We run inspection rounds for plant and building operators. Staff now walk the corridors to read gauges and look for hot spots. We need an indoor wheeled inspection robot cart that drives a taught route, aims its cameras, takes pictures and sends them over the mobile network. Staff must be able to drive it by hand to teach a route, charge it without opening it, and push it when it is dead. It must see people in its way and stop. Clients change their equipment often, so mounting points must be easy to move.

The cart carries our cameras:
- main camera, 120 mm wide, 514 g, with 1/4-20 socket and accessory shoe
- thermal camera, 136 x 77 x 24 mm, 190 g, with 1/4-20 socket
- 360-degree camera, 45 x 21 x 136 mm, 170 g, which needs a clear view

The maker is a general machine builder with metal cutting, forming, welding, printing and assembly in house, and suppliers for castings, mouldings, electronics and finishing.

| Need | Target or limit |
|---|---|
| Yearly volume | 50 |
| Length x width x height | at most 700 x 550 x 1050 mm |
| Turning round | in a 1.2 m aisle |
| Mass without extra equipment | at most 45 kg |
| Extra equipment | 6 kg |
| Speed on the level | 1 m/s |
| Floor | dry; ramps to 6 degrees, sills to 10 mm |
| Stop from 1 m/s, also down a ramp | within 0.6 m |
| Emergency stop | ISO 13850, at least 0.6 m high |
| Supply and running time | 24 V; 2.5 h at 100 W |
| Main lens height | 700 to 900 mm |
| Aim | 300 degrees round; 25 down to 80 up |
| Cost without cameras | at most 6,000 euros |

## Design

**What the floor and the stop ask for**

1. I size the running gear for 51 kg: the 45 kg limit plus 6 kg of equipment. On 6 degrees the slope pulls with 51 x 9.81 x sin 6 = 52 N. With 2% rolling resistance that makes 62 N. A 10 mm sill asks for a short peak, and the stop down a ramp sizes the brakes.

**Standing on uneven floors and turning in an aisle**

2. The cart stands on three points: two driven wheels at the rear, 370 mm apart, and a twin-wheel caster 360 mm ahead. Four wheels would need suspension to keep both driven wheels loaded. Three always touch, and the cart turns about the middle of its axle. The farthest point is the joystick, about 475 mm away, so it sweeps 0.95 m.

3. Wheels of 220 mm turn at 87 rpm for 1 m/s. They stay 17 mm inside the edge of the 460 mm deck.

4. The batteries lie end to end across the front, low down. Their 10 kg sits 212 mm ahead of the axle, which brings the cart's centre of mass to an estimated 116 mm ahead and 251 mm high. A lithium pack would be lighter, but it costs more and takes this ballast away. The cost aim decides for two sealed lead-acid blocks of 12 V, 18 Ah: 432 Wh, of which the task needs 250.

**Driving, holding and being pushed**

5. Separate motors, gearboxes, brakes and releases would all need housings of our own. Wheelchair geared motors contain them and are made in quantity, so they also serve the cost aim. Each gives 0.32 x 26 x 0.66 = 5.5 N m. The ramp needs 62 x 0.11 / 2 = 3.4 N m.

6. At a 10 mm sill the driven wheels carry about 340 N on a lever of 46 mm. That is 7.8 N m each, against a 12 N m peak.

7. Each brake holds 0.25 x 26 = 6.5 N m, so both pull with 118 N at the floor. Down the ramp 66 N remains to slow 51 kg and the two spinning armatures, which count as about 10 kg more through the gearing: 61 / (2 x 66) = 0.46 m, plus 0.1 m for a 0.1 s delay. In reverse, the same pull is 0.30 g on 40 kg, and friction in the gears may raise it to about 0.4 g; the caster lifts at 116 / 251 = 0.46 g. Reverse is limited to 0.3 m/s and to driving by hand. The scanner sees nothing behind the cart, so on taught routes the controller bars reverse and the cart turns round instead.

8. Each unit sits in a 6 mm motor plate by its 52 mm spigot and four M6 screws. Its freewheel lever reaches through the rear panel. Lifted, it frees the wheel from gears and brake, and a dead cart then needs a push of about 10 N on the level.

**A frame that clients can alter**

9. A welded frame needs a jig, and every new bracket needs drilling. Slotted 30 mm aluminium extrusion needs neither and takes a nut anywhere along a slot. The frame has 18 bars of 30 x 30 and three of 30 x 60.

10. The caster hangs under a 30 x 60 arm set on edge. Backing up a ramp, the caster carries about 200 N, 106 mm ahead of the arm's root: 21 N m. The lower core bolt, 45 mm from the arm's top edge, could take that alone with 21 / 0.045 = 470 N. Four brackets share it.

11. The deck is 5 mm aluminium 5052, about 3.1 kg. In steel it would weigh 9 kg and bring the estimated mass over 45 kg.

12. A storey 30 mm high separates the lower frame from the deck frame. The laser scanner hangs under the nose and looks out through this gap, so the frame needs no cut-outs for it.

**A box that lets the radio through**

13. A folded metal box would shield the 5G router, and a formed plastic one needs a mould. At 50 a year I cut 3 mm white ABS and bond it with stock angles. The box is 390 mm square. A 262 mm column inside carries the equipment tray and the camera head, so the thin walls carry neither.

**Aiming cameras that stand above their axis**

14. With the thermal camera on top, the load is too tall to balance between the arms of a small head. Tilted to 90 degrees it asks for (0.514 x 0.064 + 0.19 x 0.161 + about 0.006 for adapter and plates) x 9.81 = 0.68 N m. A direct-drive gimbal would have to hold that with current all the time. A servo geared 353 to 1 gives 0.8 N m rated.

15. Pan uses the same servo through two 42-tooth gears. At 1 to 1 its one-turn encoder knows the heading at power-up. The load is small: with the cameras tilted to 90 degrees, their 0.07 kg m about the axis needs 0.07 x 9.81 x sin 6 = 0.07 N m on the ramp. The pinion is acetal, so current is limited to 2 N m: 95 N at the teeth, or 95 / (8 x 1 x 0.4) = 30 MPa.

16. The pan spindle runs in two 6805 bearings and has a 17 mm bore. Both camera leads and the tilt lead pass through it, so they twist instead of winding round the head. Dowels stop the pan at 172.5 degrees each way. Four rubber mounts carry the head.

17. The 360-degree camera stands on its own 498 mm pole at the rear corner. On a pole 100 mm shorter its lenses would lie 26 mm below the top of the thermal camera, which would hide part of their view. This one lifts them 74 mm clear of it.

**Power, leads and the stop button**

18. One contact of the stop button drops the motor relay and brakes. The other drops the driver's enable input and the head's supply. The computers stay on. A watchdog does the same to the wheels 0.1 s after the last command.

19. Driver, navigation computer and power board sit in a drawer. Two screws and ten plugs free it to the rear. Charging goes through the joystick's socket, with the main switch off.

**Bought**

Geared motors, wheels, caster, batteries, joystick, scanner, servos, bearings, computers, relays, connectors, brackets and slot nuts.

**Making**

- Extrusions: sawn, drilled or tapped as needed, anodised.
- Plates and sheet parts: laser-cut 5052 (the caster plate 6061), bent where needed. Holes that must line up are drilled or reamed after bending.
- Pan base and servo housing: milled from 6061 blocks.
- Spindle, tilt hub, sleeve and pole fittings: turned. The pan gears are also hobbed.
- Box: ABS sheet, angle and bar, cut and bonded.

**Assembly**

1. Bolt the caster arm to the cross member, close the side frames on it, and add base plate and caster.
2. Slide in the drives; fit the wheels.
3. Add spacers, drawer and rear panel.
4. Fit the deck frame, then the deck with post, column and scanner.
5. Fit joystick, pole, equipment tray and rubber mounts.
6. Build the head on the bench with its leads threaded; screw it on and plug it in.
7. Lower the box, close the lid, add the cameras.
8. Connect the batteries, slide them in and strap them; fit the blade fuses last.

**Check against the brief**

| Target | Verdict |
|---|---|
| Volume | Met: no piece needs a mould or die of its own |
| Size | Met: about 605 x 471 x 1,022 mm, over leads and cameras |
| 1.2 m aisle | Met: 0.95 m |
| Mass | 40 kg estimated; to be weighed |
| 6 kg equipment | Met for the drives; its fixing and its effect on tipping must be worked out |
| 1 m/s | Met: 115 rpm gives 1.3 m/s |
| Ramp, sill | Ramp met by calculation; sill within the peak torque, but needs tyre friction of 46 / 100 = 0.46; to be tested |
| Stop in 0.6 m | 0.56 m calculated, a thin margin; needs tyre friction of about 0.5; to be tested |
| Stop button | Height missed once the tyres give under load: drawn at 600 mm, it must go up a few millimetres; performance level of the stop circuit to be worked out, and the circuit tested |
| 24 V, 2.5 h | 58% of nominal charge; to be tested with aged batteries |
| Lens height | Met: 791 mm |
| Aim | Range met: 340 degrees round, 30 down to 90 up; tilt torque open |
| Taught route, sending pictures | Computers, scanner and router are drawn; the software isn't shown and must be written and tested |
| Seeing people | Not met low down or behind the cart, where it backs up only by hand; to be tested once changed |
| Cost | Not costed; wheelchair drives, lead-acid batteries and tool-free parts serve it; parts and hours must be priced before release |

Weak spots, of which I accept only the gap in the pan:
- The scanner sees one plane about 250 mm up, sees nothing behind the cart, and acts through the computer. There is no bumper. A safety-rated scanner that itself drops the motor relay, the brakes and the driver's enable input, but not the head's supply, must replace it, low enough to see someone lying down. That is below the gap in the frame, so its place has to be worked out, and its price eats into the cost aim.
- There are no anti-tip wheels. Facing up the ramp with the brakes on, 40 x 9.81 x (0.116 x cos 6 - 0.251 x sin 6) / 0.7 = 50 N at a height of 0.7 m tips the cart back. The line from a driven wheel to the caster passes only about 0.11 m from the centre of mass, so it tips over a front corner about as easily: it needs a pair behind and a pair set wide in front, and their clearance over ramps and sills has to be worked out.
- The 20-degree gap in the pan lies straight ahead; the cart must turn to look there.
- Tilt has only 15% torque in hand, before the drag of the leads. If that drag measures over 0.12 N m, the cradle needs a counterweight or a spring.
- The main camera passes the servo housing with 1 mm to spare, and can turn on its single screw until it touches. The camera plate needs a fence that keeps it straight.

The model below still has the present scanner, stop button height and camera plate, and no anti-tip wheels. All four must be settled before release.

design.py (build123d, millimetres) builds the pieces and their assembly, and ends with product, the parts list, where each made piece names the folder of its shop programs. Its other words: bodies: what moves as one, the first standing still; joins: how the copies of a body hold; joints: a tree, each at 0 in the pose drawn; holds_by: the pair that keeps a setting, or hand, or load; stops: copies that meet at the end of a range; couples: gears, screws, belts and cables; rolls: how it runs on the floor; cables: drawn only; order: each copy with the way it comes from, and how far; show: about six seconds of the product at work; along: threaded on before the wire is fixed; bends: pressed aside as the other moves; yearly: how many are made in a year; spec: the ratings, loads, sizes and flows of such a product; drives: what moves each axis; tools: tool points with their payload; unit: two parts of one bought reducer or screw. Part 1 of 4:

FILE: design.py
"""Indoor patrol and inspection cart: a three-point extrusion chassis on two worm-geared wheels, a white equipment box and a pan-tilt camera head."""

import math
from collections import defaultdict
from contextlib import contextmanager

from build123d import *

# The front (joystick) is -y, the robot's left is +x; y = 0 is the front wall of the box.

# ---------------------------------------------------------------- standard sizes
PITCH = {2: 0.4, 2.5: 0.45, 3: 0.5, 4: 0.7, 5: 0.8, 6: 1, 6.35: 1.27, 10: 1.5, 12: 1.75}
CLEARANCE = {2: 2.4, 2.5: 2.9, 3: 3.4, 4: 4.5, 5: 5.5, 6: 6.6}
SINK = 2.24  # ISO 10642 head, in thread diameters
HEADS = {  # head diameter, head height, key
    "Cap": {2: (3.8, 2, 1.5), 4: (7, 4, 3), 6: (10, 6, 5)},
    "Button": {2.5: (4.7, 1.4, 1.5), 3: (5.7, 1.65, 2), 4: (7.6, 2.2, 2.5), 5: (9.5, 2.75, 3), 6: (10.5, 3.3, 4)},
    "Countersunk": {2.5: (5.6, 1.55, 1.5), 3: (6.72, 1.86, 2), 4: (8.96, 2.48, 2.5), 6: (13.44, 3.72, 4)},
}
STANDARDS = {"Cap": "ISO4762", "Button": "ISO7380", "Countersunk": "ISO10642"}
BEARINGS = {"6800": (10, 19, 5, 12.9), "6805": (25, 37, 7, 28.8)}  # bore, outside, width, inner ring
KEYS = {4: (10, 2.5, 1.8), 5: (20, 3, 2.3)}  # DIN 6885 by width: length, depth in the shaft, depth in the hub
SEAT = 0.01  # a k5 bearing seat over its nominal size
SLIP = 0.04  # a sliding seat or a spigot under its nominal size
FLOAT = 0.2  # the end play of a shaft between the shoulders of its bearings
LEAD_IN = 0.5
BOND = 0.02  # the play of a seat for retaining compound
PRESSURE = 20  # of gear teeth
TRIPOD_D, TRIPOD_STUD, TRIPOD_DEEP = 6.35, 4.5, 5.5  # 1/4-20 UNC camera screw and socket, ISO 1222
SHOE_W, SHOE_T = 18.6, 2.1  # accessory shoe, ISO 518

# ---------------------------------------------------------------- 30-series extrusion, slot 8
BAR = 30
HALF = BAR / 2
BAR_CORNER = 2
SLOT_W, SLOT_LIP, SLOT_ROOM, SLOT_STRAIGHT, SLOT_DEEP = 8.2, 2.1, 16.5, 5.4, 9
CORE_D, CORE_THREAD = 5, 17  # the core is tapped M6
CORNER_VOID, CORNER_VOID_AT = 4.2, 11.6
COUNTERBORE = 11
CAP_T = 3
BRACKET_W, BRACKET_T, BRACKET_RIB = 28, 4, 3

# ---------------------------------------------------------------- chassis
CLEAR_Z, PLATE_T = 36, 5
FLOOR_Z = CLEAR_Z + PLATE_T
UPRIGHT_X, FRONT_Y, REAR_Y = 117, 30, 400
FRAME_IN, FRAME_OUT = UPRIGHT_X - HALF, UPRIGHT_X + HALF
FRAME_FRONT, FRAME_REAR = FRONT_Y - HALF, REAR_Y + HALF
UPRIGHT_L = 172
RAIL_Z = FLOOR_Z + UPRIGHT_L + HALF  # lower rails
SPACER_Z = RAIL_Z + BAR  # the scanner looks out through this storey
DECK_RAIL_Z = SPACER_Z + BAR
UNDER_DECK = DECK_RAIL_Z + HALF
DECK_Z = UNDER_DECK + PLATE_T
CROSS_Z = RAIL_Z - HALF - BAR
SPACER_YS = (160, 325)
DECK_RAIL_X, NOSE_Y = 64, -88  # the caps of the deck rails and of the caster arm
DECK_HALF, DECK_TIP, NOSE_R, NOSE_CORNER = 230, -113, 335, 25
SIDE_X, OUTRIGGER_Y = DECK_HALF - HALF, HALF
NOTCH = [(72, FRAME_FRONT), (40, 40)]  # in the base plate, for the caster's swing
BASE_WINDOW = (170, 214, 260)  # width, length, middle
STRIP_W, STRIP_T, STRIP_FROM, STRIP_TO = 34, 3, 30, 352
STRIP_X, STRIP_Y, STRIP_SCREWS = DECK_HALF - STRIP_W / 2, (STRIP_FROM + STRIP_TO) / 2, (50, 332)
BATTERY_L, BATTERY_W, BATTERY_H = 181, 76, 167
BATTERY_FRONT = FRONT_Y + HALF
BATTERY_PLAY = 2  # batteries differ by a millimetre: foam pads take it up
BATTERY_Y, BATTERY_REAR = BATTERY_FRONT + BATTERY_W / 2, BATTERY_FRONT + BATTERY_W + BATTERY_PLAY
BATTERY_BAR_Y, BATTERY_BAR_SCREW = BATTERY_REAR + HALF, 70
TERMINAL_X, TERMINAL_Y = 77, 27  # from the middle of the battery
PAD_L, PAD_W, PAD_T, PAD_SQUEEZED = 60, 28, 7, 5
HOLD_DOWN_W, HOLD_DOWN_FLAT, HOLD_DOWN_EDGE = 12, 12, 2  # narrow, so that it presses with about 15 N
STRAP_END = BATTERY_L + PAD_SQUEEZED
STRAP_T, STRAP_W, STRAP_Z, STRAP_TAB, STRAP_SCREWS = 2, 41, 82.5, 26, 21
BATTERY_BAR_SCREWS = [(s * BATTERY_BAR_SCREW, BATTERY_BAR_Y) for s in (-1, 1)]
UPRIGHTS = [(s * UPRIGHT_X, y) for y in (FRONT_Y, REAR_Y) for s in (-1, 1)]

# ---------------------------------------------------------------- wheels and caster
WHEEL_D, TYRE_W, TRACK, AXLE_Y = 220, 56, 370, 295
AXLE_Z = WHEEL_D / 2
RIM_D, RIM_SEAT, RIM_W, RIM_LIP, RIM_DISH_DEEP = 160, 150, 50, 5, 3
RIM_X = (TRACK - RIM_W) / 2  # its inboard face
HUB_L, HUB_D, NUT_ROOM = 30, 52, 40
RIM_POCKET_D, RIM_POCKET_DEEP = 140, 32
SPOKES, SPOKE_W, WINDOW_IN, WINDOW_OUT, WINDOW_CORNER, WINDOW_DEEP, WINDOW_DRAFT = 5, 19, 29, 68, 8, 11, 20
TREADS, TREAD_W, TREAD_DEEP, TREAD_RIB, TREAD_SLANT = 40, 2.5, 1.5, 12, 20
CASTER_Y, CASTER_D, CASTER_W, CASTER_TREAD, CASTER_TRAIL, CASTER_HOOD = -65, 100, 58, 19, 26, 48
CASTER_PLATE_L, CASTER_PLATE_T, CASTER_SCREWS = 85, 12, (-42, -15)
CASTER_Z = CROSS_Z - BAR - CASTER_PLATE_T
CASTER_DROP = CASTER_Z - CASTER_D / 2

# ---------------------------------------------------------------- wheel drives: a handed pair of bought wheelchair gearmotors
GEAR_RATIO, WORM_CENTRES, WORM_D, WORM_WHEEL_D, WORM_WHEEL_FACE = 26, 41, 16, 64, 14
CASE_D, CASE_HALF, CASE_BOSS_D, CASE_BACK = 84, 25, 36, -31  # along the axle, sizes count from the worm's plane
CASE_FACE, NOSE_D, NOSE_END, WORM_TUBE_D, WORM_TUBE_HALF = 37, 52, 61, 44, 45
CASE_SCREWS, CASE_LUG_D, CASE_THREAD = [(a * 37, b * 24) for a in (-1, 1) for b in (-1, 1)], 14, 16
WORM_X = FRAME_OUT - CASE_FACE
AXLE_D, WHEEL_SEAT_D, COLLAR_D = 20, 17, 28  # wheel seat 17 with a DIN 6885 key 5 x 5 and an M12 nut
HUB_AT = RIM_X - WORM_X
AXLE_SHOULDER, AXLE_RELIEF, AXLE_END, AXLE_KEY = HUB_AT + HUB_L - 2, 4, HUB_AT + 48, HUB_AT + 14
MOTOR_D, MOTOR_L, MOTOR_SHAFT_D, MOTOR_LEAD_AT, BRAKE_D, BRAKE_L, ENCODER_D, ENCODER_L = 64, 85, 10, 72, 56, 26, 44, 13
LEVER_L, LEVER_W, LEVER_T, LEVER_PIN, LEVER_GRIP, LEVER_SWING = 116, 12, 4, 12, (24, 16, 10), 20
LEVER_AT = CASE_BACK - FLOAT - LEVER_T / 2
MOTOR_PLATE_T = 6
MOTOR_PLATE_OUTLINE = [(BATTERY_REAR, FLOOR_Z + 1), (FRAME_REAR, FLOOR_Z + 1), (FRAME_REAR, RAIL_Z + HALF - 2), (195, RAIL_Z + HALF - 2), (180, 130), (BATTERY_REAR, 108)]
MOTOR_PLATE_WINDOW = (140, 40, 295, 186)  # length, height, middle
MOTOR_PLATE_RAIL, MOTOR_PLATE_UPRIGHT = (215, 340), (60, 190)

# ---------------------------------------------------------------- control case and rear panel
SHEET_T = 1.5
CONTROL_Z, CONTROL_W, CONTROL_L, CONTROL_H = 190, 198, 190, 47
CONTROL_Y = SPACER_YS[1] + HALF + SHEET_T - CONTROL_L / 2  # its rear wall lies against the rear spacer
CONTROL_SIDE, CONTROL_END, CONTROL_FACE = CONTROL_L - 10, CONTROL_W - 10, SPACER_Z + 10 - CONTROL_Z  # the widths of its walls, and the rear one's height
CONTROL_SCREWS = [(s * 80, SPACER_Z - CONTROL_Z) for s in (-1, 1)]
SLEEVE_Y, SLEEVE_PLAY, SLEEVE_LIP = sum(SPACER_YS) / 2, 0.5, 12
SLEEVE_HALF, SLEEVE_TOP = CONTROL_W / 2 + SLEEVE_PLAY + SHEET_T, SPACER_Z - HALF - CONTROL_Z
SLEEVE_SCREWS = [(s * 30, y - SLEEVE_Y) for s in (-1, 1) for y in SPACER_YS]
SOCKET_HOLE, SOCKET_PITCH, SOCKET_ROWS = 16.2, 26, (16, 38)  # M12 panel sockets, IEC 61076-2
SOCKETS = {
    **{name: (k * SOCKET_PITCH, SOCKET_ROWS[0]) for name, k in {"right encoder": -3, "right drive": -2, "panel": -1, "supply": 1, "left drive": 2, "left encoder": 3}.items()},
    **{name: ((k - 1.5) * SOCKET_PITCH, SOCKET_ROWS[1]) for k, name in enumerate(("joystick", "stop", "router", "scanner"))},
}
SOCKET_FACE, SOCKET_TAIL, PLUG_ELBOW, PLUG_ARM = 10, 13, 27.5, 29
DRIVER_AT, DRIVER = (0, 27), (66, 70, 26)  # it stands lengthwise, 36 behind the computer's sockets
COMPUTER_AT, COMPUTER, COMPUTER_PORTS = (38, -66), (76, 48, 34), 5
EAR, EAR_T = 10, 2  # the mounting ears of boxed units
POWER_BOARD_AT, POWER_BOARD, BOARD_T, STANDOFF_L = (-53, -55), (84, 70), 1.6, 8
POWER_BOARD_HOLES = [(a * (POWER_BOARD[0] / 2 - 4), b * (POWER_BOARD[1] / 2 - 4)) for a in (-1, 1) for b in (-1, 1)]
POWER_PLUGS = {
    "supply": (-27, 29), "right brake": (-15, 29), "relay": (-2, 29), "left brake": (11, 29), "stop": (25, 29),
    "joystick": (-36, 12), "driver": (36, 14), "computer": (36, -8),
}
PANEL_T, PANEL_FROM, PANEL_TO, PANEL_SCREWS, PANEL_HOLE = 2, 50, 165, (65, 150), 22.3  # 22.3: IEC 60947-5-1 panel hole
PANEL_Y, PANEL_HALF = 380, FRAME_IN - 1  # it is set back between the uprights, which guard the switch and the levers
MAIN_SWITCH_AT, FUSE_BLOCK_AT, RELAY_AT, LEVER_SLOT = (-24, 76), (0, 124), (25, 76), (60, 14)
FUSE_BLOCK, FUSE_WINDOW, FUSE_WINDOW_CORNER, RELAY = (64, 44, 26), (52, 26), 3, (28, 28, 28)  # the fuses are pulled from outside
LOOP_AT, LOOP_BORE = 12, 9  # the loop of a cable clip, off its extrusion
BATTERY_LEAD_Y, FRONT_LEAD_X, DECK_CLIPS = 139, -64, (135, 260)

# ---------------------------------------------------------------- post, joystick, scanner, pole
POST_Y, POST_L, POST_BRACKET = -87, 195, 60
JOYSTICK_PLATE = [(39, -2), (18, -96), (18, -147)]  # half its outline
JOYSTICK_Z = DECK_Z + POST_L + PLATE_T
STICK_Y, JOYSTICK_SCREWS = -141, (-112, -138)
POST_PIN_D, POST_PIN_L = 4, 16  # two spring pins in the corner holes of the post keep the plate from turning
POST_PINS = [(s * CORNER_VOID_AT, POST_Y - CORNER_VOID_AT) for s in (-1, 1)]
POD_L, POD_W, POD_NOSE, POD_BELT, POD_SLOPE = 170, 74, 37, 46, 11  # the belt line is POD_BELT above the plate at the stick
POD_TOP = [(0, 0), (8, 1), (17, 4), (22, 8), (23.5, 12)]  # height over the belt line, step in from it
STICK_PIVOT, BOOT_Z, BOOT_H, STICK_TIP = 62, 73, 19, 136
SCANNER_Y, SCANNER_W, SCANNER_H, SCANNER_SCREW = -65, 50, 70, 20
SCANNER_LAMPS, SCANNER_LAMP_Z = {"blue": 0, "green": 8}, 14
POLE_L, POLE_PLUG_L, LOCK_WHEEL_D, LOCK_WHEEL_T, ROD_D, ROD_L = 498, 23, 37, 8, 10, 49  # the 360-degree camera looks out over the thermal camera
PLUG_STUD, ROD_STUD = 12, 18.5
ROD_SPARE = 3  # thread above the lock wheel, to turn the camera to its heading
SPHERICAL, SPHERICAL_TURN = (45, 21, 136), 30  # the 360-degree camera
LEAD_HOLE, LEAD_AT, BOX_HOLE, BOX_HOLE_AT = (20, 9), (-30, -28), (25, 19), (0, 300)  # deck grommets: hole, bore; the joystick's plug passes its hole before the slit grommet goes in
POLE_LEAD_AT = (-140, 340)

# ---------------------------------------------------------------- box and stand
BOX, BOX_H, WALL_T = 390, 327, 3
BOX_Y, LID_Z = BOX / 2, DECK_Z + BOX_H
WALL_H, BOX_IN = BOX_H - WALL_T, BOX / 2 - WALL_T
OPENING, COLLAR_W, COLLAR_T = 198, 20, 8
BOX_NOTCH_W, BOX_NOTCH_H, BOX_NOTCH_R = 66, 190, 15
ANGLE, ANGLE_T, FOOT_L, FOOT_SCREW = 25, 3, 300, 115
FOOT_HOLE = 15  # from the angle's back
CLEAT_L, CLEAT_W, CLEAT_H, CLEAT_SCREW = 320, 12, 20, 120
STOP_Y, STOP_Z = 130, 600  # on the left wall, a hand's reach from the stick and at the least height of ISO 13850
PHONE, PHONE_AT, PHONE_TURN = (74, 140, 13), (-146, 88), 5
COLUMN_L, DAMPER_D, DAMPER_H, DAMPER_AT, HEAD_PLATE = 262, 20, 20, 80, 186
DAMPERS = [(a * DAMPER_AT, b * DAMPER_AT) for a in (-1, 1) for b in (-1, 1)]
DAMPER_Z = DECK_Z + COLUMN_L + PLATE_T
TRAY_W, TRAY_H, TRAY_T, TRAY_Z, TRAY_SCREWS = 320, 190, 4, 440, [(-HALF, 78), (HALF, 78), (-HALF, -80), (HALF, -80)]
PAYLOAD_AT, PAYLOAD, PAYLOAD_PORTS = (-92, -10), (100, 100, 46), 4
ROUTER_AT, ROUTER = (92, 48), (104, 70, 26)
CONVERTER_AT, CONVERTER = (92, -52), (74, 60, 30)
HEAD_RELAY_AT = (-4, 10)

# ---------------------------------------------------------------- pan-tilt head
BASE_L, BASE_W, BASE_H, BASE_WALL, BASE_CORNER, BASE_ROOM_CORNER = 140, 104, 56, 4, 6, 22
BASE_Z = DAMPER_Z + DAMPER_H + PLATE_T
BASE_SCREWS = [(a * 63, b * 45) for a in (-1, 1) for b in (-1, 1)]
PAN_AT, PAN_POSE = (-8, 4), -32  # on the base
LAMPS, LAMP_Z, LAMP_HOLE = {"Lamp": -22, "Fault lamp": -8}, 49, 3.1
PAN_MODULE, PAN_TEETH, PINION_TEETH, PAN_BACKLASH, PAN_FACE, PAN_GEAR_Z = 1, 42, 42, 0.08, 8, 7  # 1 to 1, so that the servo's one-turn encoder knows the heading at power-up
PAN_SERVO_AT = (PAN_AT[0] + PAN_MODULE * (PAN_TEETH + PINION_TEETH) / 2, PAN_AT[1])
PAN_BOSS_D, PAN_BOSS_Z, PAN_LAND_D, PAN_RECESS_D, PAN_BEARINGS, PAN_HUB_D = 54, 29, 34, 46, (30, 44), 37
SPINDLE_BORE, SPINDLE_END, SPINDLE_KEY, SPINDLE_FLANGE_D, SPINDLE_PILOT = 17, 3, 20, 44, 21  # the plugs of three leads pass the bore
CLIP_T, CLIP_SLOT, CLIP_GROOVE = 1.2, 1.3, 23.9  # DIN 471 circlip for a shaft of 25
PAN_SHOULDER, PAN_LAND_Z = PAN_BEARINGS[1] + BEARINGS["6805"][2], PAN_BEARINGS[0] + BEARINGS["6805"][2] + FLOAT
STOP_PIN_D, STOP_PIN_L, STOP_PIN_IN, STOP_PIN_GRIP = 3, 12, 5, 0.02  # a dowel across the gear's hub meets one that hangs from the base
PAN_STOP_R, PAN_STOP_Z = 23, 24
PAN_STOP = (PAN_AT[0], PAN_AT[1] - PAN_STOP_R)
PAN_RANGE = [s * round(180 - math.degrees(math.asin(STOP_PIN_D / PAN_STOP_R)), 1) - PAN_POSE for s in (-1, 1)]
YOKE_SCREWS = [(a * 12, b * 12) for a in (-1, 1) for b in (-1, 1)]
HEAD_BOARD_AT, HEAD_BOARD, HEAD_BOARD_HOLES, HEAD_STANDOFF = (0, -33), (102, 26), [(-47, 0), (47, 0)], 6
HEAD_PLUGS = {"orders": (-36, 8), "supply": (-25, 8), "tilt": (-12, 8), "Lamp": (8, 8), "Fault lamp": (17, 8), "pan": (34, 8)}
HEAD_CABLE_HOLES = [(-46, 6), PAN_AT]
SERVO_W, SERVO_TOP, SERVO_BOTTOM, SERVO_T = 28.5, 11.25, 35.25, 34
SERVO_SCREWS = [(a * 11, y) for a in (-1, 1) for y in (8, -32)]
HORN_D, HORN_T, HORN_BOSS, HORN_SCREWS = 20, 3, 8, [(8, 0), (0, 8), (-8, 0), (0, -8)]
YOKE_Z, YOKE_HALF, YOKE_W, YOKE_T, YOKE_R, YOKE_AXIS = BASE_Z + BASE_H + 3, 58, 44, 5, 10, 69
HUB_HOLE, SERVO_ACCESS, STOP_ACCESS = 22, 3.4, 5.5  # a straight driver reaches the right arm's screws through the left arm
LEAD_CLIP_AT, LEAD_CLIP_TURN, LEAD_CLIP = (-34, 6.5), 50, (6, 10, 1.2, 11)  # its screw on the yoke's floor; bore, width, band, bore to screw
TILT_Z = YOKE_Z + YOKE_AXIS
HOUSING_W, HOUSING_L, HOUSING_DEEP, HOUSING_FLOOR, HOUSING_WALL, HOUSING_CORNER, HOUSING_ROOM_CORNER = 52, 80, 38, 2, 2.5, 4, 12
HOUSING_SCREWS = [(a * (HOUSING_W / 2 - HOUSING_CORNER), b * (HOUSING_L / 2 - HOUSING_CORNER)) for a in (-1, 1) for b in (-1, 1)]
HOUSING_CABLE, SERVO_COVER_T = (-15.5, 20), 2
CRADLE_HALF, CRADLE_TOP, CRADLE_T, CRADLE_R, CHEEK_R = 51, 25, 4, 5, 14
TILT_RANGE, TILT_STOP_R = (-32, 92), 21  # the flanks of the right cheek meet a screw's head there, if the servo lets go
TILT_STOP = [tuple(Vector(TILT_STOP_R, 0).rotate(Axis.Z, sum(TILT_RANGE) / 2 - 90))[:2]]
TILT_PILOT, TILT_PILOT_L, SLEEVE_PILOT, SLEEVE_PILOT_L = 10, 1.5, 8, 3  # hub and sleeve enter reamed holes in the cheeks
TILT_HUB_D, TILT_HUB_L = 21, YOKE_HALF + HOUSING_FLOOR - HORN_T - CRADLE_HALF
CAMERA_PLATE_L, CAMERA_PLATE_T, CAMERA_PLATE_SCREWS, BALANCE_SLOT = 100, 6, [(-27, 0), (27, 0)], (22, 7)
CAMERA_Z = TILT_Z + CRADLE_TOP + CAMERA_PLATE_T
CAMERA_LEFT, CAMERA_RIGHT, CAMERA_BACK, CAMERA_FRONT, CAMERA_H, LENS_X, LENS_D, SHOE_X = -63, 57, -22, 14, 65, -10, 62, -16
ADAPTER_H = 27
THERMAL_LEFT, THERMAL_RIGHT, THERMAL_H, THERMAL_T = -109, 27, 77, 24
CAMERA_PORT, THERMAL_PORT = (CAMERA_LEFT, -5, 13), (THERMAL_LEFT, 0, 40)
USB_SHELL, USB_GRIP, USB_ARM = (8.3, 2.4, 6.6), 13, 18  # angled USB-C plug

UP, DOWN = (Align.CENTER, Align.CENTER, Align.MIN), (Align.CENTER, Align.CENTER, Align.MAX)
X, Y, Z = Vector(1, 0, 0), Vector(0, 1, 0), Vector(0, 0, 1)


# ================================================================ features that many pieces share
def at(point, normal=Z, along=None):
    """A place with its z along the normal and its x along the second direction."""
    return Location(Plane(origin=point, x_dir=along, z_dir=normal))


def level(z):
    return Pos(0, 0, z)


def holes(face, points, d, depth):
    with Locations(face), Locations(*points):
        Cylinder(d / 2, depth, align=DOWN, mode=Mode.SUBTRACT)


def tapped(face, points, d, depth):
    """Blind threads, drilled three pitches deeper."""
    holes(face, points, d, depth)
    holes(face, points, d - PITCH[d], depth + 3 * PITCH[d])


def countersunk(face, points, d, depth):
    with Locations(face), Locations(*points):
        CounterSinkHole(CLEARANCE[d] / 2, SINK * d / 2, depth, 90)


def lead_in(mouth, d):
    with Locations(mouth):
        Cone(d / 2 - 1, d / 2 + LEAD_IN, 1 + LEAD_IN, align=DOWN, mode=Mode.SUBTRACT)


def moved_by(offset, points):
    return [(offset[0] + x, offset[1] + y) for x, y in points]


def mirrored(half):
    """An outline from its right half."""
    return [*half, *[(-x, y) for x, y in reversed(half)]]


def outline(points, radius=0, plane=Plane.XY):
    with BuildSketch(plane) as sketch:
        with BuildLine():
            Polyline(*points, close=True)
        make_face()
        if radius:
            fillet(sketch.vertices(), radius)
    return sketch.sketch


def turned(profile):
    """A body of revolution about z from (diameter, z) corners."""
    revolve(outline([(d / 2, z) for d, z in profile], plane=Plane.XZ), Axis.Z)


def block(size, radius, place=(0, 0, 0), mode=Mode.ADD):
    """A block with round upright corners that stands on the place."""
    with BuildSketch(place if isinstance(place, Location) else Pos(place)) as sketch:
        RectangleRounded(size[0], size[1], radius)
    extrude(sketch.sketch, size[2], mode=mode)


def bent_section(middle, t, radius, plane):
    """The section of a sheet that follows a middle line with right-angled bends."""
    ways = [(Vector(b) - Vector(a)).normalized() for a, b in zip(middle, middle[1:])]
    lefts = [Z.cross(ways[0]), *[Z.cross(a + b) for a, b in zip(ways, ways[1:])], Z.cross(ways[-1])]
    with BuildSketch(plane) as sketch:
        with BuildLine():
            sides = []
            for side in (1, -1):
                sides.append([Vector(p) + left * side * t / 2 for p, left in zip(middle, lefts)])
                FilletPolyline(*sides[-1], radius=[radius if side * a.cross(b).Z > 0 else radius + t for a, b in zip(ways, ways[1:])])
            Line(sides[0][0], sides[1][0])
            Line(sides[0][-1], sides[1][-1])
        make_face()
    return sketch.sketch


def gear_section(module, teeth, backlash):
    """Involute teeth, one of them centred on x."""
    pitch_r, alpha = module * teeth / 2, math.radians(PRESSURE)
    base_r, tip_r, root_r = pitch_r * math.cos(alpha), pitch_r + module, pitch_r - 1.25 * module

    def half_angle(r):
        roll = math.acos(min(base_r / r, 1))
        return (math.pi * module / 4 - backlash / 2) / pitch_r + math.tan(alpha) - alpha - math.tan(roll) + roll

    def polar(r, angle):
        return r * math.cos(angle), r * math.sin(angle)

    flank = [(r, half_angle(r)) for r in (pitch_r - 0.9 * module, pitch_r, tip_r)]
    root = half_angle(root_r) + 0.18 * module / root_r
    rise, fall = ([polar(r, side * a) for r, a in flank] for side in (-1, 1))
    step = 2 * math.pi / teeth
    with BuildLine() as tooth:
        ThreePointArc(*rise)
        Line(rise[-1], fall[-1])
        ThreePointArc(*fall)
        Polyline(fall[0], polar(root_r, root), polar(root_r, step - root), polar(flank[0][0], step - flank[0][1]))
    with BuildSketch() as sketch:
        make_face([edge.rotate(Axis.Z, 360 * k / teeth) for k in range(teeth) for edge in tooth.edges()])
    return sketch.sketch


def shaft_keyway(d, width, z):
    """On the +x side."""
    length, deep, _ = KEYS[width]
    with BuildSketch(at((d / 2 - deep, 0, z), X, Z)) as sketch:
        SlotOverall(length, width)
    extrude(sketch.sketch, deep + 1, mode=Mode.SUBTRACT)


def clip_groove(z):
    """For the circlip under the hub that ends at z."""
    with BuildSketch(level(z)) as sketch:
        Circle(CLIP_GROOVE)
        Circle(CLIP_GROOVE / 2, mode=Mode.SUBTRACT)
    extrude(sketch.sketch, -CLIP_SLOT, mode=Mode.SUBTRACT)


def hub_keyway(d, width):
    Box(d / 2 + KEYS[width][2], width, 200, align=(Align.MIN, Align.CENTER, Align.CENTER), mode=Mode.SUBTRACT)


def hub_bore(d, low, high):
    return [(d + 2 * LEAD_IN, high), (d, high - LEAD_IN), (d, low + LEAD_IN), (d + 2 * LEAD_IN, low)]


def stud(d, pitch, root, tip, relief):
    """The corners of a threaded end, from its shoulder through the relief to its chamfered tip."""
    way, core = math.copysign(1, tip - root), round(d - 1.5 * pitch, 1)
    return [(core, root), (core, root + way * relief), (d, root + way * relief), (d, tip - way * (d - core) / 2), (core, tip)]


def ears(size):
    """Where the screws of a boxed unit go."""
    return [(a * (size[0] + EAR) / 2, b * (size[1] / 2 - 8)) for a in (-1, 1) for b in (-1, 1)]


# ================================================================ extrusions: each runs along z from 0
def bar_section(cells=1):
    centres = [((k - (cells - 1) / 2) * BAR, 0) for k in range(cells)]
    floor = SLOT_ROOM / 2 - (SLOT_DEEP - SLOT_STRAIGHT)
    slot = outline(mirrored([(SLOT_W / 2, HALF), (SLOT_W / 2, HALF - SLOT_LIP), (SLOT_ROOM / 2, HALF - SLOT_LIP), (SLOT_ROOM / 2, HALF - SLOT_STRAIGHT), (floor, HALF - SLOT_DEEP)]))
    with BuildSketch() as section:
        RectangleRounded(cells * BAR, BAR, BAR_CORNER)
        with Locations(*[Pos(c) * Rot(0, 0, a) for c in centres for a in (0, 180)], Pos(centres[0]) * Rot(0, 0, 90), Pos(centres[-1]) * Rot(0, 0, -90)):
            add(slot, mode=Mode.SUBTRACT)
        with Locations(*centres):
            Circle(CORE_D / 2, mode=Mode.SUBTRACT)
        with GridLocations(2 * (centres[-1][0] + CORNER_VOID_AT), 2 * CORNER_VOID_AT, 2, 2):
            Circle(CORNER_VOID / 2, mode=Mode.SUBTRACT)
        if cells > 1:
            add(outline(mirrored([(4.7, -12.5), (4.7, -8.6), (9, -4.3), (9, 4.3), (4.7, 8.6), (4.7, 12.5)])), mode=Mode.SUBTRACT)
    return section.sketch


# name: length, cells, the ends whose cores are tapped (0 or 1), counterbored bolt holes (z, the face that the head lies in)
LOWER_RAIL_FROM, DECK_RAIL_FROM, SPACER_HALF, DECK_BAR_HALF = FRAME_FRONT + CAP_T, NOSE_Y + CAP_T, FRAME_OUT - CAP_T, DECK_HALF - CAP_T
BARS = {
    "Upright": (UPRIGHT_L, 1, (0, 1), []),
    "Battery bar": (2 * FRAME_OUT, 1, (0, 1), []),
    "Lower rail": (FRAME_REAR - CAP_T - LOWER_RAIL_FROM, 1, (), [(y - LOWER_RAIL_FROM, X) for y in (FRONT_Y, REAR_Y)]),
    "Cross member": (2 * FRAME_IN, 2, (), [(FRAME_IN, -Y)]),  # two bolts from behind into the caster arm
    "Caster arm": (FRAME_FRONT - DECK_RAIL_FROM, 2, (1,), []),
    "Spacer": (2 * SPACER_HALF, 1, (), [(SPACER_HALF + s * UPRIGHT_X, X) for s in (-1, 1)]),
    "Deck rail": (REAR_Y - HALF - DECK_RAIL_FROM, 1, (1,), [(y - DECK_RAIL_FROM, X) for y in SPACER_YS]),
    "Rear rail": (2 * DECK_BAR_HALF, 1, (), [*[(DECK_BAR_HALF + s * DECK_RAIL_X, -Y) for s in (-1, 1)], (DECK_BAR_HALF - SIDE_X, -X)]),
    "Outrigger": (DECK_BAR_HALF - DECK_RAIL_X - HALF, 1, (), []),
    "Side rail": (REAR_Y - OUTRIGGER_Y - BAR, 1, (), []),
    "Post": (POST_L, 1, (0, 1), []),
    "Pole": (POLE_L, 1, (0, 1), []),
    "Stand column": (COLUMN_L, 2, (0, 1), []),
}


def cores(cells):
    return [(0, 0)] if cells == 1 else [(-HALF, 0), (HALF, 0)]


def make_bar(name):
    length, cells, ends, bolts = BARS[name]
    with BuildPart() as bar:
        extrude(bar_section(cells), length)
        for end in ends:
            holes(at((0, 0, end * length), Z if end else -Z, X), cores(cells), 6, CORE_THREAD)
        for z, side in bolts:
            face = at(side * HALF + Z * z, side, side.cross(Z))
            holes(face, cores(cells), CLEARANCE[6], BAR)
            holes(face, cores(cells), COUNTERBORE, SLOT_DEEP)
    return bar.part


# ================================================================ chassis plates
def make_base_plate():
    with BuildPart() as plate:
        extrude(outline(mirrored([(FRAME_OUT, FRAME_REAR), (FRAME_OUT, FRAME_FRONT), *NOTCH]), 3), PLATE_T, dir=Z)
        block((*BASE_WINDOW[:2], PLATE_T), 25, (0, BASE_WINDOW[2], 0), Mode.SUBTRACT)
        countersunk(at((0, 0, 0), -Z, -X), UPRIGHTS + BATTERY_BAR_SCREWS, 6, PLATE_T)
    return plate.part


DECK_SCREWS = [(s * x, y) for s in (-1, 1) for x, y in ((DECK_RAIL_X, -55), (DECK_RAIL_X, 90), (DECK_RAIL_X, 290), (150, OUTRIGGER_Y), (130, REAR_Y))]  # down into the rails
SCANNER_SCREWS = [(s * SCANNER_SCREW, SCANNER_Y) for s in (-1, 1)]
DECK_END_SCREWS = [(0, POST_Y), *moved_by((0, BOX_Y), cores(2))]  # up into post and column
DECK_THROUGH = [*[(s * SIDE_X, y) for s in (-1, 1) for y in STRIP_SCREWS], (-SIDE_X, REAR_Y), (-SIDE_X, REAR_Y - BAR)]
POST_BRACKET_SCREWS = [(0, POST_Y + HALF + y) for y in (HALF, POST_BRACKET - HALF)]
BOX_SCREWS = [(a * (BOX_IN - FOOT_HOLE), BOX_Y + b * FOOT_SCREW) for a in (-1, 1) for b in (-1, 1)]


def make_deck():
    with BuildPart() as deck:
        with BuildSketch() as plan:
            with Locations((0, DECK_TIP)):
                Rectangle(2 * DECK_HALF, FRAME_REAR - DECK_TIP, align=(Align.CENTER, Align.MIN))
            with Locations((0, DECK_TIP - 1)):
                Rectangle(3 * DECK_HALF, NOSE_R, align=(Align.CENTER, Align.MIN), mode=Mode.SUBTRACT)
            with Locations((0, DECK_TIP + NOSE_R)):
                Circle(NOSE_R)
            with Locations((0, FRAME_REAR)):
                Rectangle(2 * DECK_HALF, 2 * NOSE_R, align=(Align.CENTER, Align.MAX), mode=Mode.INTERSECT)
            fillet([v for v in plan.vertices() if v.Y < 0 and abs(v.X) > SIDE_X], NOSE_CORNER)
            fillet(plan.vertices().group_by(Axis.Y)[-1], BAR_CORNER)
        extrude(amount=PLATE_T)
        top = level(PLATE_T)
        countersunk(top, DECK_SCREWS, 6, PLATE_T)
        countersunk(top, SCANNER_SCREWS, 3, PLATE_T)
        countersunk(at((0, 0, 0), -Z, -X), DECK_END_SCREWS + POST_BRACKET_SCREWS, 6, PLATE_T)
        holes(top, DECK_THROUGH, CLEARANCE[6], PLATE_T)
        holes(top, BOX_SCREWS, 5, PLATE_T)
        holes(top, [LEAD_AT, POLE_LEAD_AT], LEAD_HOLE[0], PLATE_T)
        holes(top, [BOX_HOLE_AT], BOX_HOLE[0], PLATE_T)
    return deck.part


def make_deck_strip():
    """The two strips keep the box in the middle of the deck."""
    with BuildPart() as strip:
        block((STRIP_W, STRIP_TO - STRIP_FROM, STRIP_T), 2, (STRIP_X - SIDE_X, 0, 0))
        holes(level(STRIP_T), [(0, y - STRIP_Y) for y in STRIP_SCREWS], CLEARANCE[6], STRIP_T)
    return strip.part


def make_caster_plate():
    with BuildPart() as plate:
        block((BAR, CASTER_PLATE_L, CASTER_PLATE_T), 3, (0, NOSE_Y + CAP_T + CASTER_PLATE_L / 2, 0))
        holes(level(CASTER_PLATE_T), [(0, CASTER_Y)], 10, CASTER_PLATE_T)
        countersunk(at((0, 0, 0), -Z, -X), [(0, y) for y in CASTER_SCREWS], 6, CASTER_PLATE_T)
    return plate.part


STRAP_MIDDLE = [
    (FRAME_OUT + STRAP_T / 2, BATTERY_FRONT - STRAP_TAB),
    (FRAME_OUT + STRAP_T / 2, BATTERY_FRONT - STRAP_T / 2),
    (STRAP_END + STRAP_T / 2, BATTERY_FRONT - STRAP_T / 2),
    (STRAP_END + STRAP_T / 2, BATTERY_REAR + STRAP_T / 2),
    (FRAME_OUT + MOTOR_PLATE_T + STRAP_T / 2, BATTERY_REAR + STRAP_T / 2),
    (FRAME_OUT + MOTOR_PLATE_T + STRAP_T / 2, BATTERY_REAR + STRAP_TAB),
]
STRAP_ZS = (STRAP_Z - STRAP_SCREWS / 2, STRAP_Z + STRAP_SCREWS / 2)


def make_battery_strap():
    with BuildPart() as strap:
        extrude(bent_section(STRAP_MIDDLE, STRAP_T, STRAP_T, Plane.XY), STRAP_W / 2, both=True)
        for (x, _), y in ((STRAP_MIDDLE[0], FRONT_Y), (STRAP_MIDDLE[-1], BATTERY_BAR_Y)):
            holes(at((x + STRAP_T / 2, y, 0), X, Y), [(0, z - STRAP_Z) for z in STRAP_ZS], CLEARANCE[6], STRAP_T)
    return strap.part


def make_battery_pad():
    with BuildPart() as pad:
        block((PAD_W, PAD_L, PAD_T), 3)
    return pad.part


def make_hold_down():
    """Foam under the lower rail, with a ramp that leads the battery in."""
    with BuildPart() as pad:
        extrude(outline(mirrored([(PAD_W / 2, 0), (PAD_W / 2, -HOLD_DOWN_EDGE), (HOLD_DOWN_FLAT / 2, -PAD_T)])), HOLD_DOWN_W, dir=Z)
    return pad.part


def make_joystick_plate():
    with BuildPart() as plate:
        extrude(outline(mirrored(JOYSTICK_PLATE), 4), PLATE_T, dir=Z)
        countersunk(level(PLATE_T), [(0, POST_Y)], 6, PLATE_T)
        holes(level(PLATE_T), [(0, y) for y in JOYSTICK_SCREWS], CLEARANCE[5], PLATE_T)
        holes(level(PLATE_T), POST_PINS, POST_PIN_D, PLATE_T)
    return plate.part


MOTOR_PLATE_SLOTS = [*[(y, RAIL_Z) for y in MOTOR_PLATE_RAIL], *[(REAR_Y, z) for z in MOTOR_PLATE_UPRIGHT]]
MOTOR_PLATE_END = (BATTERY_BAR_Y, FLOOR_Z + HALF)


def make_motor_plate():
    with BuildPart() as plate:
        extrude(outline(MOTOR_PLATE_OUTLINE, 5), MOTOR_PLATE_T)
        block((*MOTOR_PLATE_WINDOW[:2], MOTOR_PLATE_T), 12, (*MOTOR_PLATE_WINDOW[2:], 0), Mode.SUBTRACT)
        top = level(MOTOR_PLATE_T)
        holes(top, [(AXLE_Y, AXLE_Z)], NOSE_D + 0.4, MOTOR_PLATE_T)
        holes(top, [*moved_by((AXLE_Y, AXLE_Z), CASE_SCREWS), *MOTOR_PLATE_SLOTS, MOTOR_PLATE_END], CLEARANCE[6], MOTOR_PLATE_T)
        holes(top, [(BATTERY_BAR_Y, z) for z in STRAP_ZS], 6, MOTOR_PLATE_T)
    return plate.part


# ================================================================ control case, rear panel, payload tray
CONTROL_NUTS = moved_by(DRIVER_AT, [(y, x) for x, y in ears(DRIVER)]) + moved_by(COMPUTER_AT, ears(COMPUTER))
CONTROL_STANDOFFS = moved_by(POWER_BOARD_AT, POWER_BOARD_HOLES)
CLINCH_HOLE, STANDOFF_HOLE = 5.4, 4.2
VENTS, VENT_PITCH, VENT, INLET = 9, 18, (90, 5), (24, 5)


def make_control_case():
    """A drawer: with its plugs and two screws out, it slides to the rear on the lips of its lid."""
    t, side, end = SHEET_T, (CONTROL_W - SHEET_T) / 2, (CONTROL_L - SHEET_T) / 2
    with BuildPart() as case:
        extrude(bent_section(mirrored([(side, CONTROL_H), (side, t / 2)]), t, t, Plane.XZ), CONTROL_SIDE / 2, both=True)
        extrude(bent_section([(end, CONTROL_FACE), (end, t / 2), (-end, t / 2), (-end, CONTROL_H)], t, t, Plane.YZ), CONTROL_END / 2, both=True)
        holes(level(t), CONTROL_NUTS, CLINCH_HOLE, t)
        holes(level(t), CONTROL_STANDOFFS, STANDOFF_HOLE, t)
        rear = at((0, CONTROL_L / 2 - t, 0), -Y, X)
        holes(rear, CONTROL_SCREWS, CLEARANCE[6], t)
        holes(rear, SOCKETS.values(), SOCKET_HOLE, t)
        with BuildSketch(at((0, -CONTROL_L / 2, CONTROL_H / 2), -Y, X)), GridLocations(VENT_PITCH, 0, VENTS, 1):
            SlotOverall(*INLET, rotation=90)
        extrude(amount=-t, mode=Mode.SUBTRACT)
    return case.part


def make_control_lid():
    """It stays under the spacers; its lips are the drawer's rails, at z = 0."""
    t, side = SHEET_T, SLEEVE_HALF - SHEET_T / 2
    with BuildPart() as lid:
        extrude(bent_section(mirrored([(SLEEVE_HALF - SLEEVE_LIP, -t / 2), (side, -t / 2), (side, SLEEVE_TOP - t / 2)]), t, t, Plane.XZ), CONTROL_L / 2, both=True)
        holes(level(SLEEVE_TOP), SLEEVE_SCREWS, CLEARANCE[6], t)
        with BuildSketch(level(SLEEVE_TOP)), GridLocations(VENT_PITCH, 0, VENTS, 1):
            SlotOverall(*VENT, rotation=90)
        extrude(amount=-t, mode=Mode.SUBTRACT)
    return lid.part


PANEL_SLOTS = [(s * UPRIGHT_X, z) for s in (-1, 1) for z in PANEL_SCREWS]
FUSE_BLOCK_EARS, RELAY_EARS = [(s * (FUSE_BLOCK[0] + EAR) / 2, 0) for s in (-1, 1)], [((RELAY[0] + EAR) / 2, 0)]
PANEL_NUTS = moved_by(FUSE_BLOCK_AT, FUSE_BLOCK_EARS) + moved_by(RELAY_AT, RELAY_EARS)
PANEL_DEEP, LEVER_SLOTS = FRAME_REAR + PANEL_T - PANEL_Y, [(s * (WORM_X + LEVER_AT), AXLE_Z) for s in (-1, 1)]


def make_rear_panel():
    """A hat section; its top looks forward."""
    t, wall, flange = PANEL_T, PANEL_HALF - PANEL_T / 2, PANEL_T / 2 - PANEL_DEEP
    with BuildPart() as panel:
        extrude(bent_section(mirrored([(FRAME_OUT, flange), (wall, flange), (wall, t / 2)]), t, t, Plane.XZ.offset(-PANEL_FROM)), PANEL_TO - PANEL_FROM, dir=Y)
        holes(level(t - PANEL_DEEP), PANEL_SLOTS, CLEARANCE[6], t)
        holes(level(t), [MAIN_SWITCH_AT], PANEL_HOLE, t)
        holes(level(t), PANEL_NUTS, CLINCH_HOLE, t)
        block((*FUSE_WINDOW, t), FUSE_WINDOW_CORNER, (*FUSE_BLOCK_AT, 0), Mode.SUBTRACT)
        with BuildSketch(), Locations(*LEVER_SLOTS):
            SlotOverall(*LEVER_SLOT, rotation=90)
        extrude(amount=t, mode=Mode.SUBTRACT)
    return panel.part


TRAY_THREADS = moved_by(PAYLOAD_AT, ears(PAYLOAD)) + moved_by(ROUTER_AT, ears(ROUTER)) + moved_by(CONVERTER_AT, ears(CONVERTER)) + moved_by(HEAD_RELAY_AT, RELAY_EARS)


def make_payload_tray():
    with BuildPart() as tray:
        block((TRAY_W, TRAY_H, TRAY_T), 8)
        holes(level(TRAY_T), TRAY_SCREWS, CLEARANCE[6], TRAY_T)
        holes(level(TRAY_T), TRAY_THREADS, 4, TRAY_T)
    return tray.part


def make_board(size, screws):
    with BuildPart() as board:
        Box(*size, BOARD_T, align=UP)
        holes(level(BOARD_T), screws, 3.2, BOARD_T)
    return board.part


# ================================================================ box: walls stand on their x axis
def make_front_wall():
    with BuildPart() as wall:
        Box(BOX, WALL_H, WALL_T, align=(Align.CENTER, Align.MIN, Align.MIN))
        block((BOX_NOTCH_W, 2 * BOX_NOTCH_H, WALL_T), BOX_NOTCH_R, mode=Mode.SUBTRACT)
    return wall.part


LID_SCREWS = [(s * CLEAT_SCREW, WALL_H - CLEAT_H / 2) for s in (-1, 1)]


def make_rear_wall():
    with BuildPart() as wall:
        Box(BOX, WALL_H, WALL_T, align=(Align.CENTER, Align.MIN, Align.MIN))
        holes(level(WALL_T), LID_SCREWS, CLEARANCE[4], WALL_T)
    return wall.part


def make_side_wall(stop=False):
    with BuildPart() as wall:
        Box(2 * BOX_IN, WALL_H, WALL_T, align=(Align.CENTER, Align.MIN, Align.MIN))
        if stop:
            holes(level(WALL_T), [(STOP_Y - BOX_Y, STOP_Z - DECK_Z)], PANEL_HOLE, WALL_T)
    return wall.part


def make_lid():
    with BuildPart() as lid:
        Box(BOX, BOX, WALL_T, align=UP)
        block((OPENING, OPENING, WALL_T), 2, mode=Mode.SUBTRACT)
    return lid.part


def make_lid_collar():
    with BuildPart() as collar:
        block((OPENING + 2 * COLLAR_W, OPENING + 2 * COLLAR_W, COLLAR_T), 8)
        block((OPENING, OPENING, COLLAR_T), 2, mode=Mode.SUBTRACT)
    return collar.part


def make_angle(length, screws=()):
    with BuildPart() as angle:
        extrude(outline([(0, 0), (ANGLE, 0), (ANGLE, ANGLE_T), (ANGLE_T, ANGLE_T), (ANGLE_T, ANGLE), (0, ANGLE)]), length / 2, both=True)
        for z in screws:
            holes(at((FOOT_HOLE, ANGLE_T, z), Y), [(0, 0)], CLEARANCE[5], ANGLE_T)
    return angle.part


INSERT_HOLE, INSERT_L = 5, 6


def make_cleat(screws=()):
    with BuildPart() as cleat:
        Box(CLEAT_L, CLEAT_H, CLEAT_W, align=DOWN)
        if screws:
            holes(level(0), [(x, 0) for x in screws], INSERT_HOLE, CLEAT_W)
    return cleat.part


# ================================================================ stand and head
def make_stand_plate():
    """An H: the leads of the head pass between its legs."""
    half, leg, waist = HEAD_PLATE / 2, DAMPER_AT - 13, 40
    with BuildPart() as plate:
        extrude(outline(mirrored([(half, -half), (half, -leg), (waist, -leg), (waist, leg), (half, leg), (half, half)]), 8), PLATE_T, dir=Z)
        countersunk(level(PLATE_T), cores(2), 6, PLATE_T)
        holes(level(PLATE_T), DAMPERS, CLEARANCE[6], PLATE_T)
    return plate.part


HEAD_STANDOFFS = moved_by(HEAD_BOARD_AT, HEAD_BOARD_HOLES)


def make_head_plate():
    with BuildPart() as plate:
        block((HEAD_PLATE, HEAD_PLATE, PLATE_T), 8)
        top = level(PLATE_T)
        holes(top, DAMPERS, CLEARANCE[6], PLATE_T)
        holes(top, BASE_SCREWS, CLEARANCE[4], PLATE_T)
        holes(top, HEAD_STANDOFFS, 3, PLATE_T)
        holes(top, HEAD_CABLE_HOLES, BOX_HOLE[0], PLATE_T)
    return plate.part


PAN_SERVO_SCREWS = [(PAN_SERVO_AT[0] + x, PAN_SERVO_AT[1] - y) for x, y in SERVO_SCREWS]
BASE_THREAD, BASE_EDGE, STOP_PIN_HOLE, STOP_PIN_DEEP = 10, 3, STOP_PIN_D - STOP_PIN_GRIP, 8


def pan_room():
    with BuildSketch() as sketch:
        RectangleRounded(BASE_L - 2 * BASE_WALL, BASE_W - 2 * BASE_WALL, BASE_ROOM_CORNER)
    return sketch.sketch


def make_pan_base():
    with BuildPart() as base:
        block((BASE_L, BASE_W, BASE_H), BASE_CORNER)
        fillet(base.edges().group_by(Axis.Z)[-1], BASE_EDGE)
        extrude(pan_room(), BASE_H - BASE_WALL, mode=Mode.SUBTRACT)
        with Locations((*PAN_AT, PAN_BOSS_Z)):
            Cylinder(PAN_BOSS_D / 2, BASE_H - BASE_WALL - PAN_BOSS_Z, align=UP)
        top = level(BASE_H)
        holes(top, [PAN_AT], PAN_RECESS_D, BASE_H - PAN_SHOULDER)
        holes(top, [PAN_AT], PAN_LAND_D, BASE_H)
        seat = BEARINGS["6805"][1]
        for mouth, deep in ((at((*PAN_AT, PAN_SHOULDER)), PAN_SHOULDER - PAN_BEARINGS[1]), (at((*PAN_AT, PAN_BOSS_Z), -Z), PAN_LAND_Z - PAN_BOSS_Z)):
            holes(mouth, [(0, 0)], seat, deep)
            lead_in(mouth, seat)
        holes(at((*PAN_STOP, PAN_BOSS_Z), -Z), [(0, 0)], STOP_PIN_HOLE, STOP_PIN_DEEP)
        countersunk(top, PAN_SERVO_SCREWS, 2.5, BASE_WALL)
        tapped(at((0, 0, 0), -Z, X), BASE_SCREWS, 4, BASE_THREAD)
        holes(at((0, -BASE_W / 2, LAMP_Z), -Y, X), [(x, 0) for x in LAMPS.values()], LAMP_HOLE, BASE_WALL)
    return base.part


SPINDLE_TOP, SPINDLE_PILOT_L = YOKE_Z - BASE_Z, 4
SPINDLE_D, SPINDLE_SHOULDER_D = BEARINGS["6805"][0], BEARINGS["6805"][3]
SPINDLE_PROFILE = [
    (SPINDLE_D - 1, SPINDLE_END), (SPINDLE_D - SLIP, SPINDLE_END + LEAD_IN), (SPINDLE_D - SLIP, PAN_BEARINGS[0] - 1), (SPINDLE_D + SEAT, PAN_BEARINGS[0] - LEAD_IN),
    (SPINDLE_D + SEAT, PAN_SHOULDER), (SPINDLE_SHOULDER_D, PAN_SHOULDER), (SPINDLE_SHOULDER_D, PAN_SHOULDER + 1), (SPINDLE_FLANGE_D, PAN_SHOULDER + 1), (SPINDLE_FLANGE_D, SPINDLE_TOP),
    (SPINDLE_PILOT - SLIP, SPINDLE_TOP), (SPINDLE_PILOT - SLIP, SPINDLE_TOP + SPINDLE_PILOT_L - LEAD_IN), (SPINDLE_PILOT - 1, SPINDLE_TOP + SPINDLE_PILOT_L),
]


def make_pan_spindle():
    """z counts from the foot of the base."""
    with BuildPart() as spindle:
        turned(SPINDLE_PROFILE + hub_bore(SPINDLE_BORE, SPINDLE_END, SPINDLE_TOP + SPINDLE_PILOT_L))
        clip_groove(PAN_GEAR_Z)
        shaft_keyway(SPINDLE_D, 4, SPINDLE_KEY)  # a narrow key, as the spindle is hollow
        holes(level(SPINDLE_TOP), YOKE_SCREWS, 4, SPINDLE_TOP - PAN_SHOULDER)
    return spindle.part


PAN_GEAR_L = PAN_BEARINGS[0] - PAN_GEAR_Z
PAN_HUB = [(PAN_HUB_D, PAN_GEAR_L - 2), (PAN_HUB_D - 6, PAN_GEAR_L - 2), (PAN_HUB_D - 6, PAN_GEAR_L)]  # its end bears on the inner ring alone
PAN_HUB_PIN = at((0, PAN_HUB_D / 2, PAN_STOP_Z - PAN_GEAR_Z), Y)

def make_pan_gear():
    with BuildPart() as gear:
        extrude(gear_section(PAN_MODULE, PAN_TEETH, PAN_BACKLASH), PAN_FACE)
        holes(level(PAN_FACE), [(0, 0)], SPINDLE_D + 2, PAN_FACE)
        turned([(PAN_HUB_D, 0), *PAN_HUB, *hub_bore(SPINDLE_D, 0, PAN_GEAR_L)])
        hub_keyway(SPINDLE_D, 4)
        holes(PAN_HUB_PIN, [(0, 0)], STOP_PIN_HOLE, PAN_HUB_D / 2)
    return gear.part


def make_pan_pinion():
    with BuildPart() as pinion:
        extrude(gear_section(PAN_MODULE, PINION_TEETH, PAN_BACKLASH), PAN_FACE)
        Hole(HORN_BOSS / 2)
        holes(level(PAN_FACE), HORN_SCREWS, CLEARANCE[2], PAN_FACE)
    return pinion.part


TILT_BORE = BEARINGS["6800"][1] + BOND


def make_yoke():
    arm, t = YOKE_HALF - YOKE_T / 2, YOKE_T
    with BuildPart() as yoke:
        extrude(bent_section(mirrored([(arm, YOKE_AXIS + YOKE_W), (arm, t / 2)]), t, YOKE_R, Plane.XZ), YOKE_W / 2, both=True)
        with BuildSketch(Plane.YZ):
            SlotOverall(2 * YOKE_AXIS + YOKE_W, YOKE_W, rotation=90)
        extrude(amount=YOKE_HALF, both=True, mode=Mode.INTERSECT)
        holes(level(t), [(0, 0)], SPINDLE_PILOT, t)
        countersunk(level(t), YOKE_SCREWS, 4, t)
        holes(level(t), [LEAD_CLIP_AT], 4, t)
        right, left = (at((x, 0, YOKE_AXIS), X, Y) for x in (YOKE_HALF, t - YOKE_HALF))
        holes(right, [(0, 0)], HUB_HOLE, t)
        holes(right, SERVO_SCREWS, CLEARANCE[2.5], t)
        holes(right, TILT_STOP, 4, t)
        holes(left, SERVO_SCREWS, SERVO_ACCESS, t)
        holes(left, TILT_STOP, STOP_ACCESS, t)
        holes(left, [(0, 0)], TILT_BORE, t)
        lead_in(at((-YOKE_HALF, 0, YOKE_AXIS), -X), TILT_BORE)
    return yoke.part


HOUSING_THREAD, HOUSING_LEAD_D, HOUSING_LEAD_DEEP = 6, 13, 10  # the servo's plug passes the hole before the bush goes in


def housing_room():
    with BuildSketch() as sketch:
        RectangleRounded(HOUSING_W - 2 * HOUSING_WALL, HOUSING_L - 2 * HOUSING_WALL, HOUSING_ROOM_CORNER)
    return sketch.sketch


def make_servo_housing():
    with BuildPart() as housing:
        block((HOUSING_W, HOUSING_L, HOUSING_DEEP), HOUSING_CORNER)
        extrude(level(HOUSING_FLOOR) * housing_room(), HOUSING_DEEP, mode=Mode.SUBTRACT)
        holes(level(HOUSING_FLOOR), [(0, 0)], HUB_HOLE, HOUSING_FLOOR)
        holes(level(HOUSING_FLOOR), SERVO_SCREWS, CLEARANCE[2.5], HOUSING_FLOOR)
        holes(level(HOUSING_FLOOR), TILT_STOP, CLEARANCE[4], HOUSING_FLOOR)
        tapped(level(HOUSING_DEEP), HOUSING_SCREWS, 2.5, HOUSING_THREAD)
        holes(at((HOUSING_CABLE[0], -HOUSING_L / 2, HOUSING_CABLE[1]), -Y), [(0, 0)], HOUSING_LEAD_D, HOUSING_LEAD_DEEP)
    return housing.part


def make_servo_cover():
    with BuildPart() as cover:
        block((HOUSING_W, HOUSING_L, SERVO_COVER_T), HOUSING_CORNER)
        holes(level(SERVO_COVER_T), HOUSING_SCREWS, CLEARANCE[2.5], SERVO_COVER_T)
    return cover.part


SMALL_LEAD_IN = 0.3
TILT_HUB_PROFILE = [
    (TILT_HUB_D, 0), (TILT_HUB_D, TILT_HUB_L), (TILT_PILOT - SLIP, TILT_HUB_L), (TILT_PILOT - SLIP, TILT_HUB_L + TILT_PILOT_L - SMALL_LEAD_IN),
    (TILT_PILOT - 2 * SMALL_LEAD_IN, TILT_HUB_L + TILT_PILOT_L),
]


def make_tilt_hub():
    with BuildPart() as hub:
        turned([(HORN_BOSS, 0), *TILT_HUB_PROFILE, (HORN_BOSS, TILT_HUB_L + TILT_PILOT_L)])
        holes(level(TILT_HUB_L), HORN_SCREWS, CLEARANCE[2], TILT_HUB_L)
    return hub.part


TILT_SEAT_D, TILT_COLLAR_D = BEARINGS["6800"][0], BEARINGS["6800"][3]
TILT_GAP, TILT_SLEEVE_L = YOKE_HALF - YOKE_T - CRADLE_HALF, YOKE_HALF - CRADLE_HALF
TILT_SLEEVE_PROFILE = [
    (SLEEVE_PILOT - 2 * SMALL_LEAD_IN, -SLEEVE_PILOT_L), (SLEEVE_PILOT - SLIP, SMALL_LEAD_IN - SLEEVE_PILOT_L), (SLEEVE_PILOT - SLIP, 0), (TILT_COLLAR_D, 0),
    (TILT_COLLAR_D, TILT_GAP), (TILT_SEAT_D + SEAT, TILT_GAP), (TILT_SEAT_D + SEAT, TILT_SLEEVE_L - SMALL_LEAD_IN), (TILT_SEAT_D - 2 * SMALL_LEAD_IN, TILT_SLEEVE_L),
]


def make_tilt_sleeve():
    """The journal on the left cheek: its bearing is bonded in the arm where it comes to lie, so that only the servo locates the cradle."""
    with BuildPart() as sleeve:
        turned([(CLEARANCE[4], -SLEEVE_PILOT_L), *TILT_SLEEVE_PROFILE, (CLEARANCE[4], TILT_SLEEVE_L)])
    return sleeve.part


def cheek(top, plane=Plane.XY):
    """A cheek of the cradle about the tilt axis, up to that height."""
    half = YOKE_W / 2
    lean = math.radians((TILT_RANGE[1] - TILT_RANGE[0]) / 2 - 90) - math.acos((CHEEK_R + HEADS["Cap"][4][0] / 2) / TILT_STOP_R)
    touch = CHEEK_R * math.cos(lean), CHEEK_R * math.sin(lean)
    with BuildSketch(plane) as sketch:
        with BuildLine():
            Polyline(*mirrored([touch, (half, touch[1] - (half - touch[0]) / math.tan(lean)), (half, top)]))
            ThreePointArc((-touch[0], touch[1]), (0, -CHEEK_R), touch)
        make_face()
    return sketch.sketch
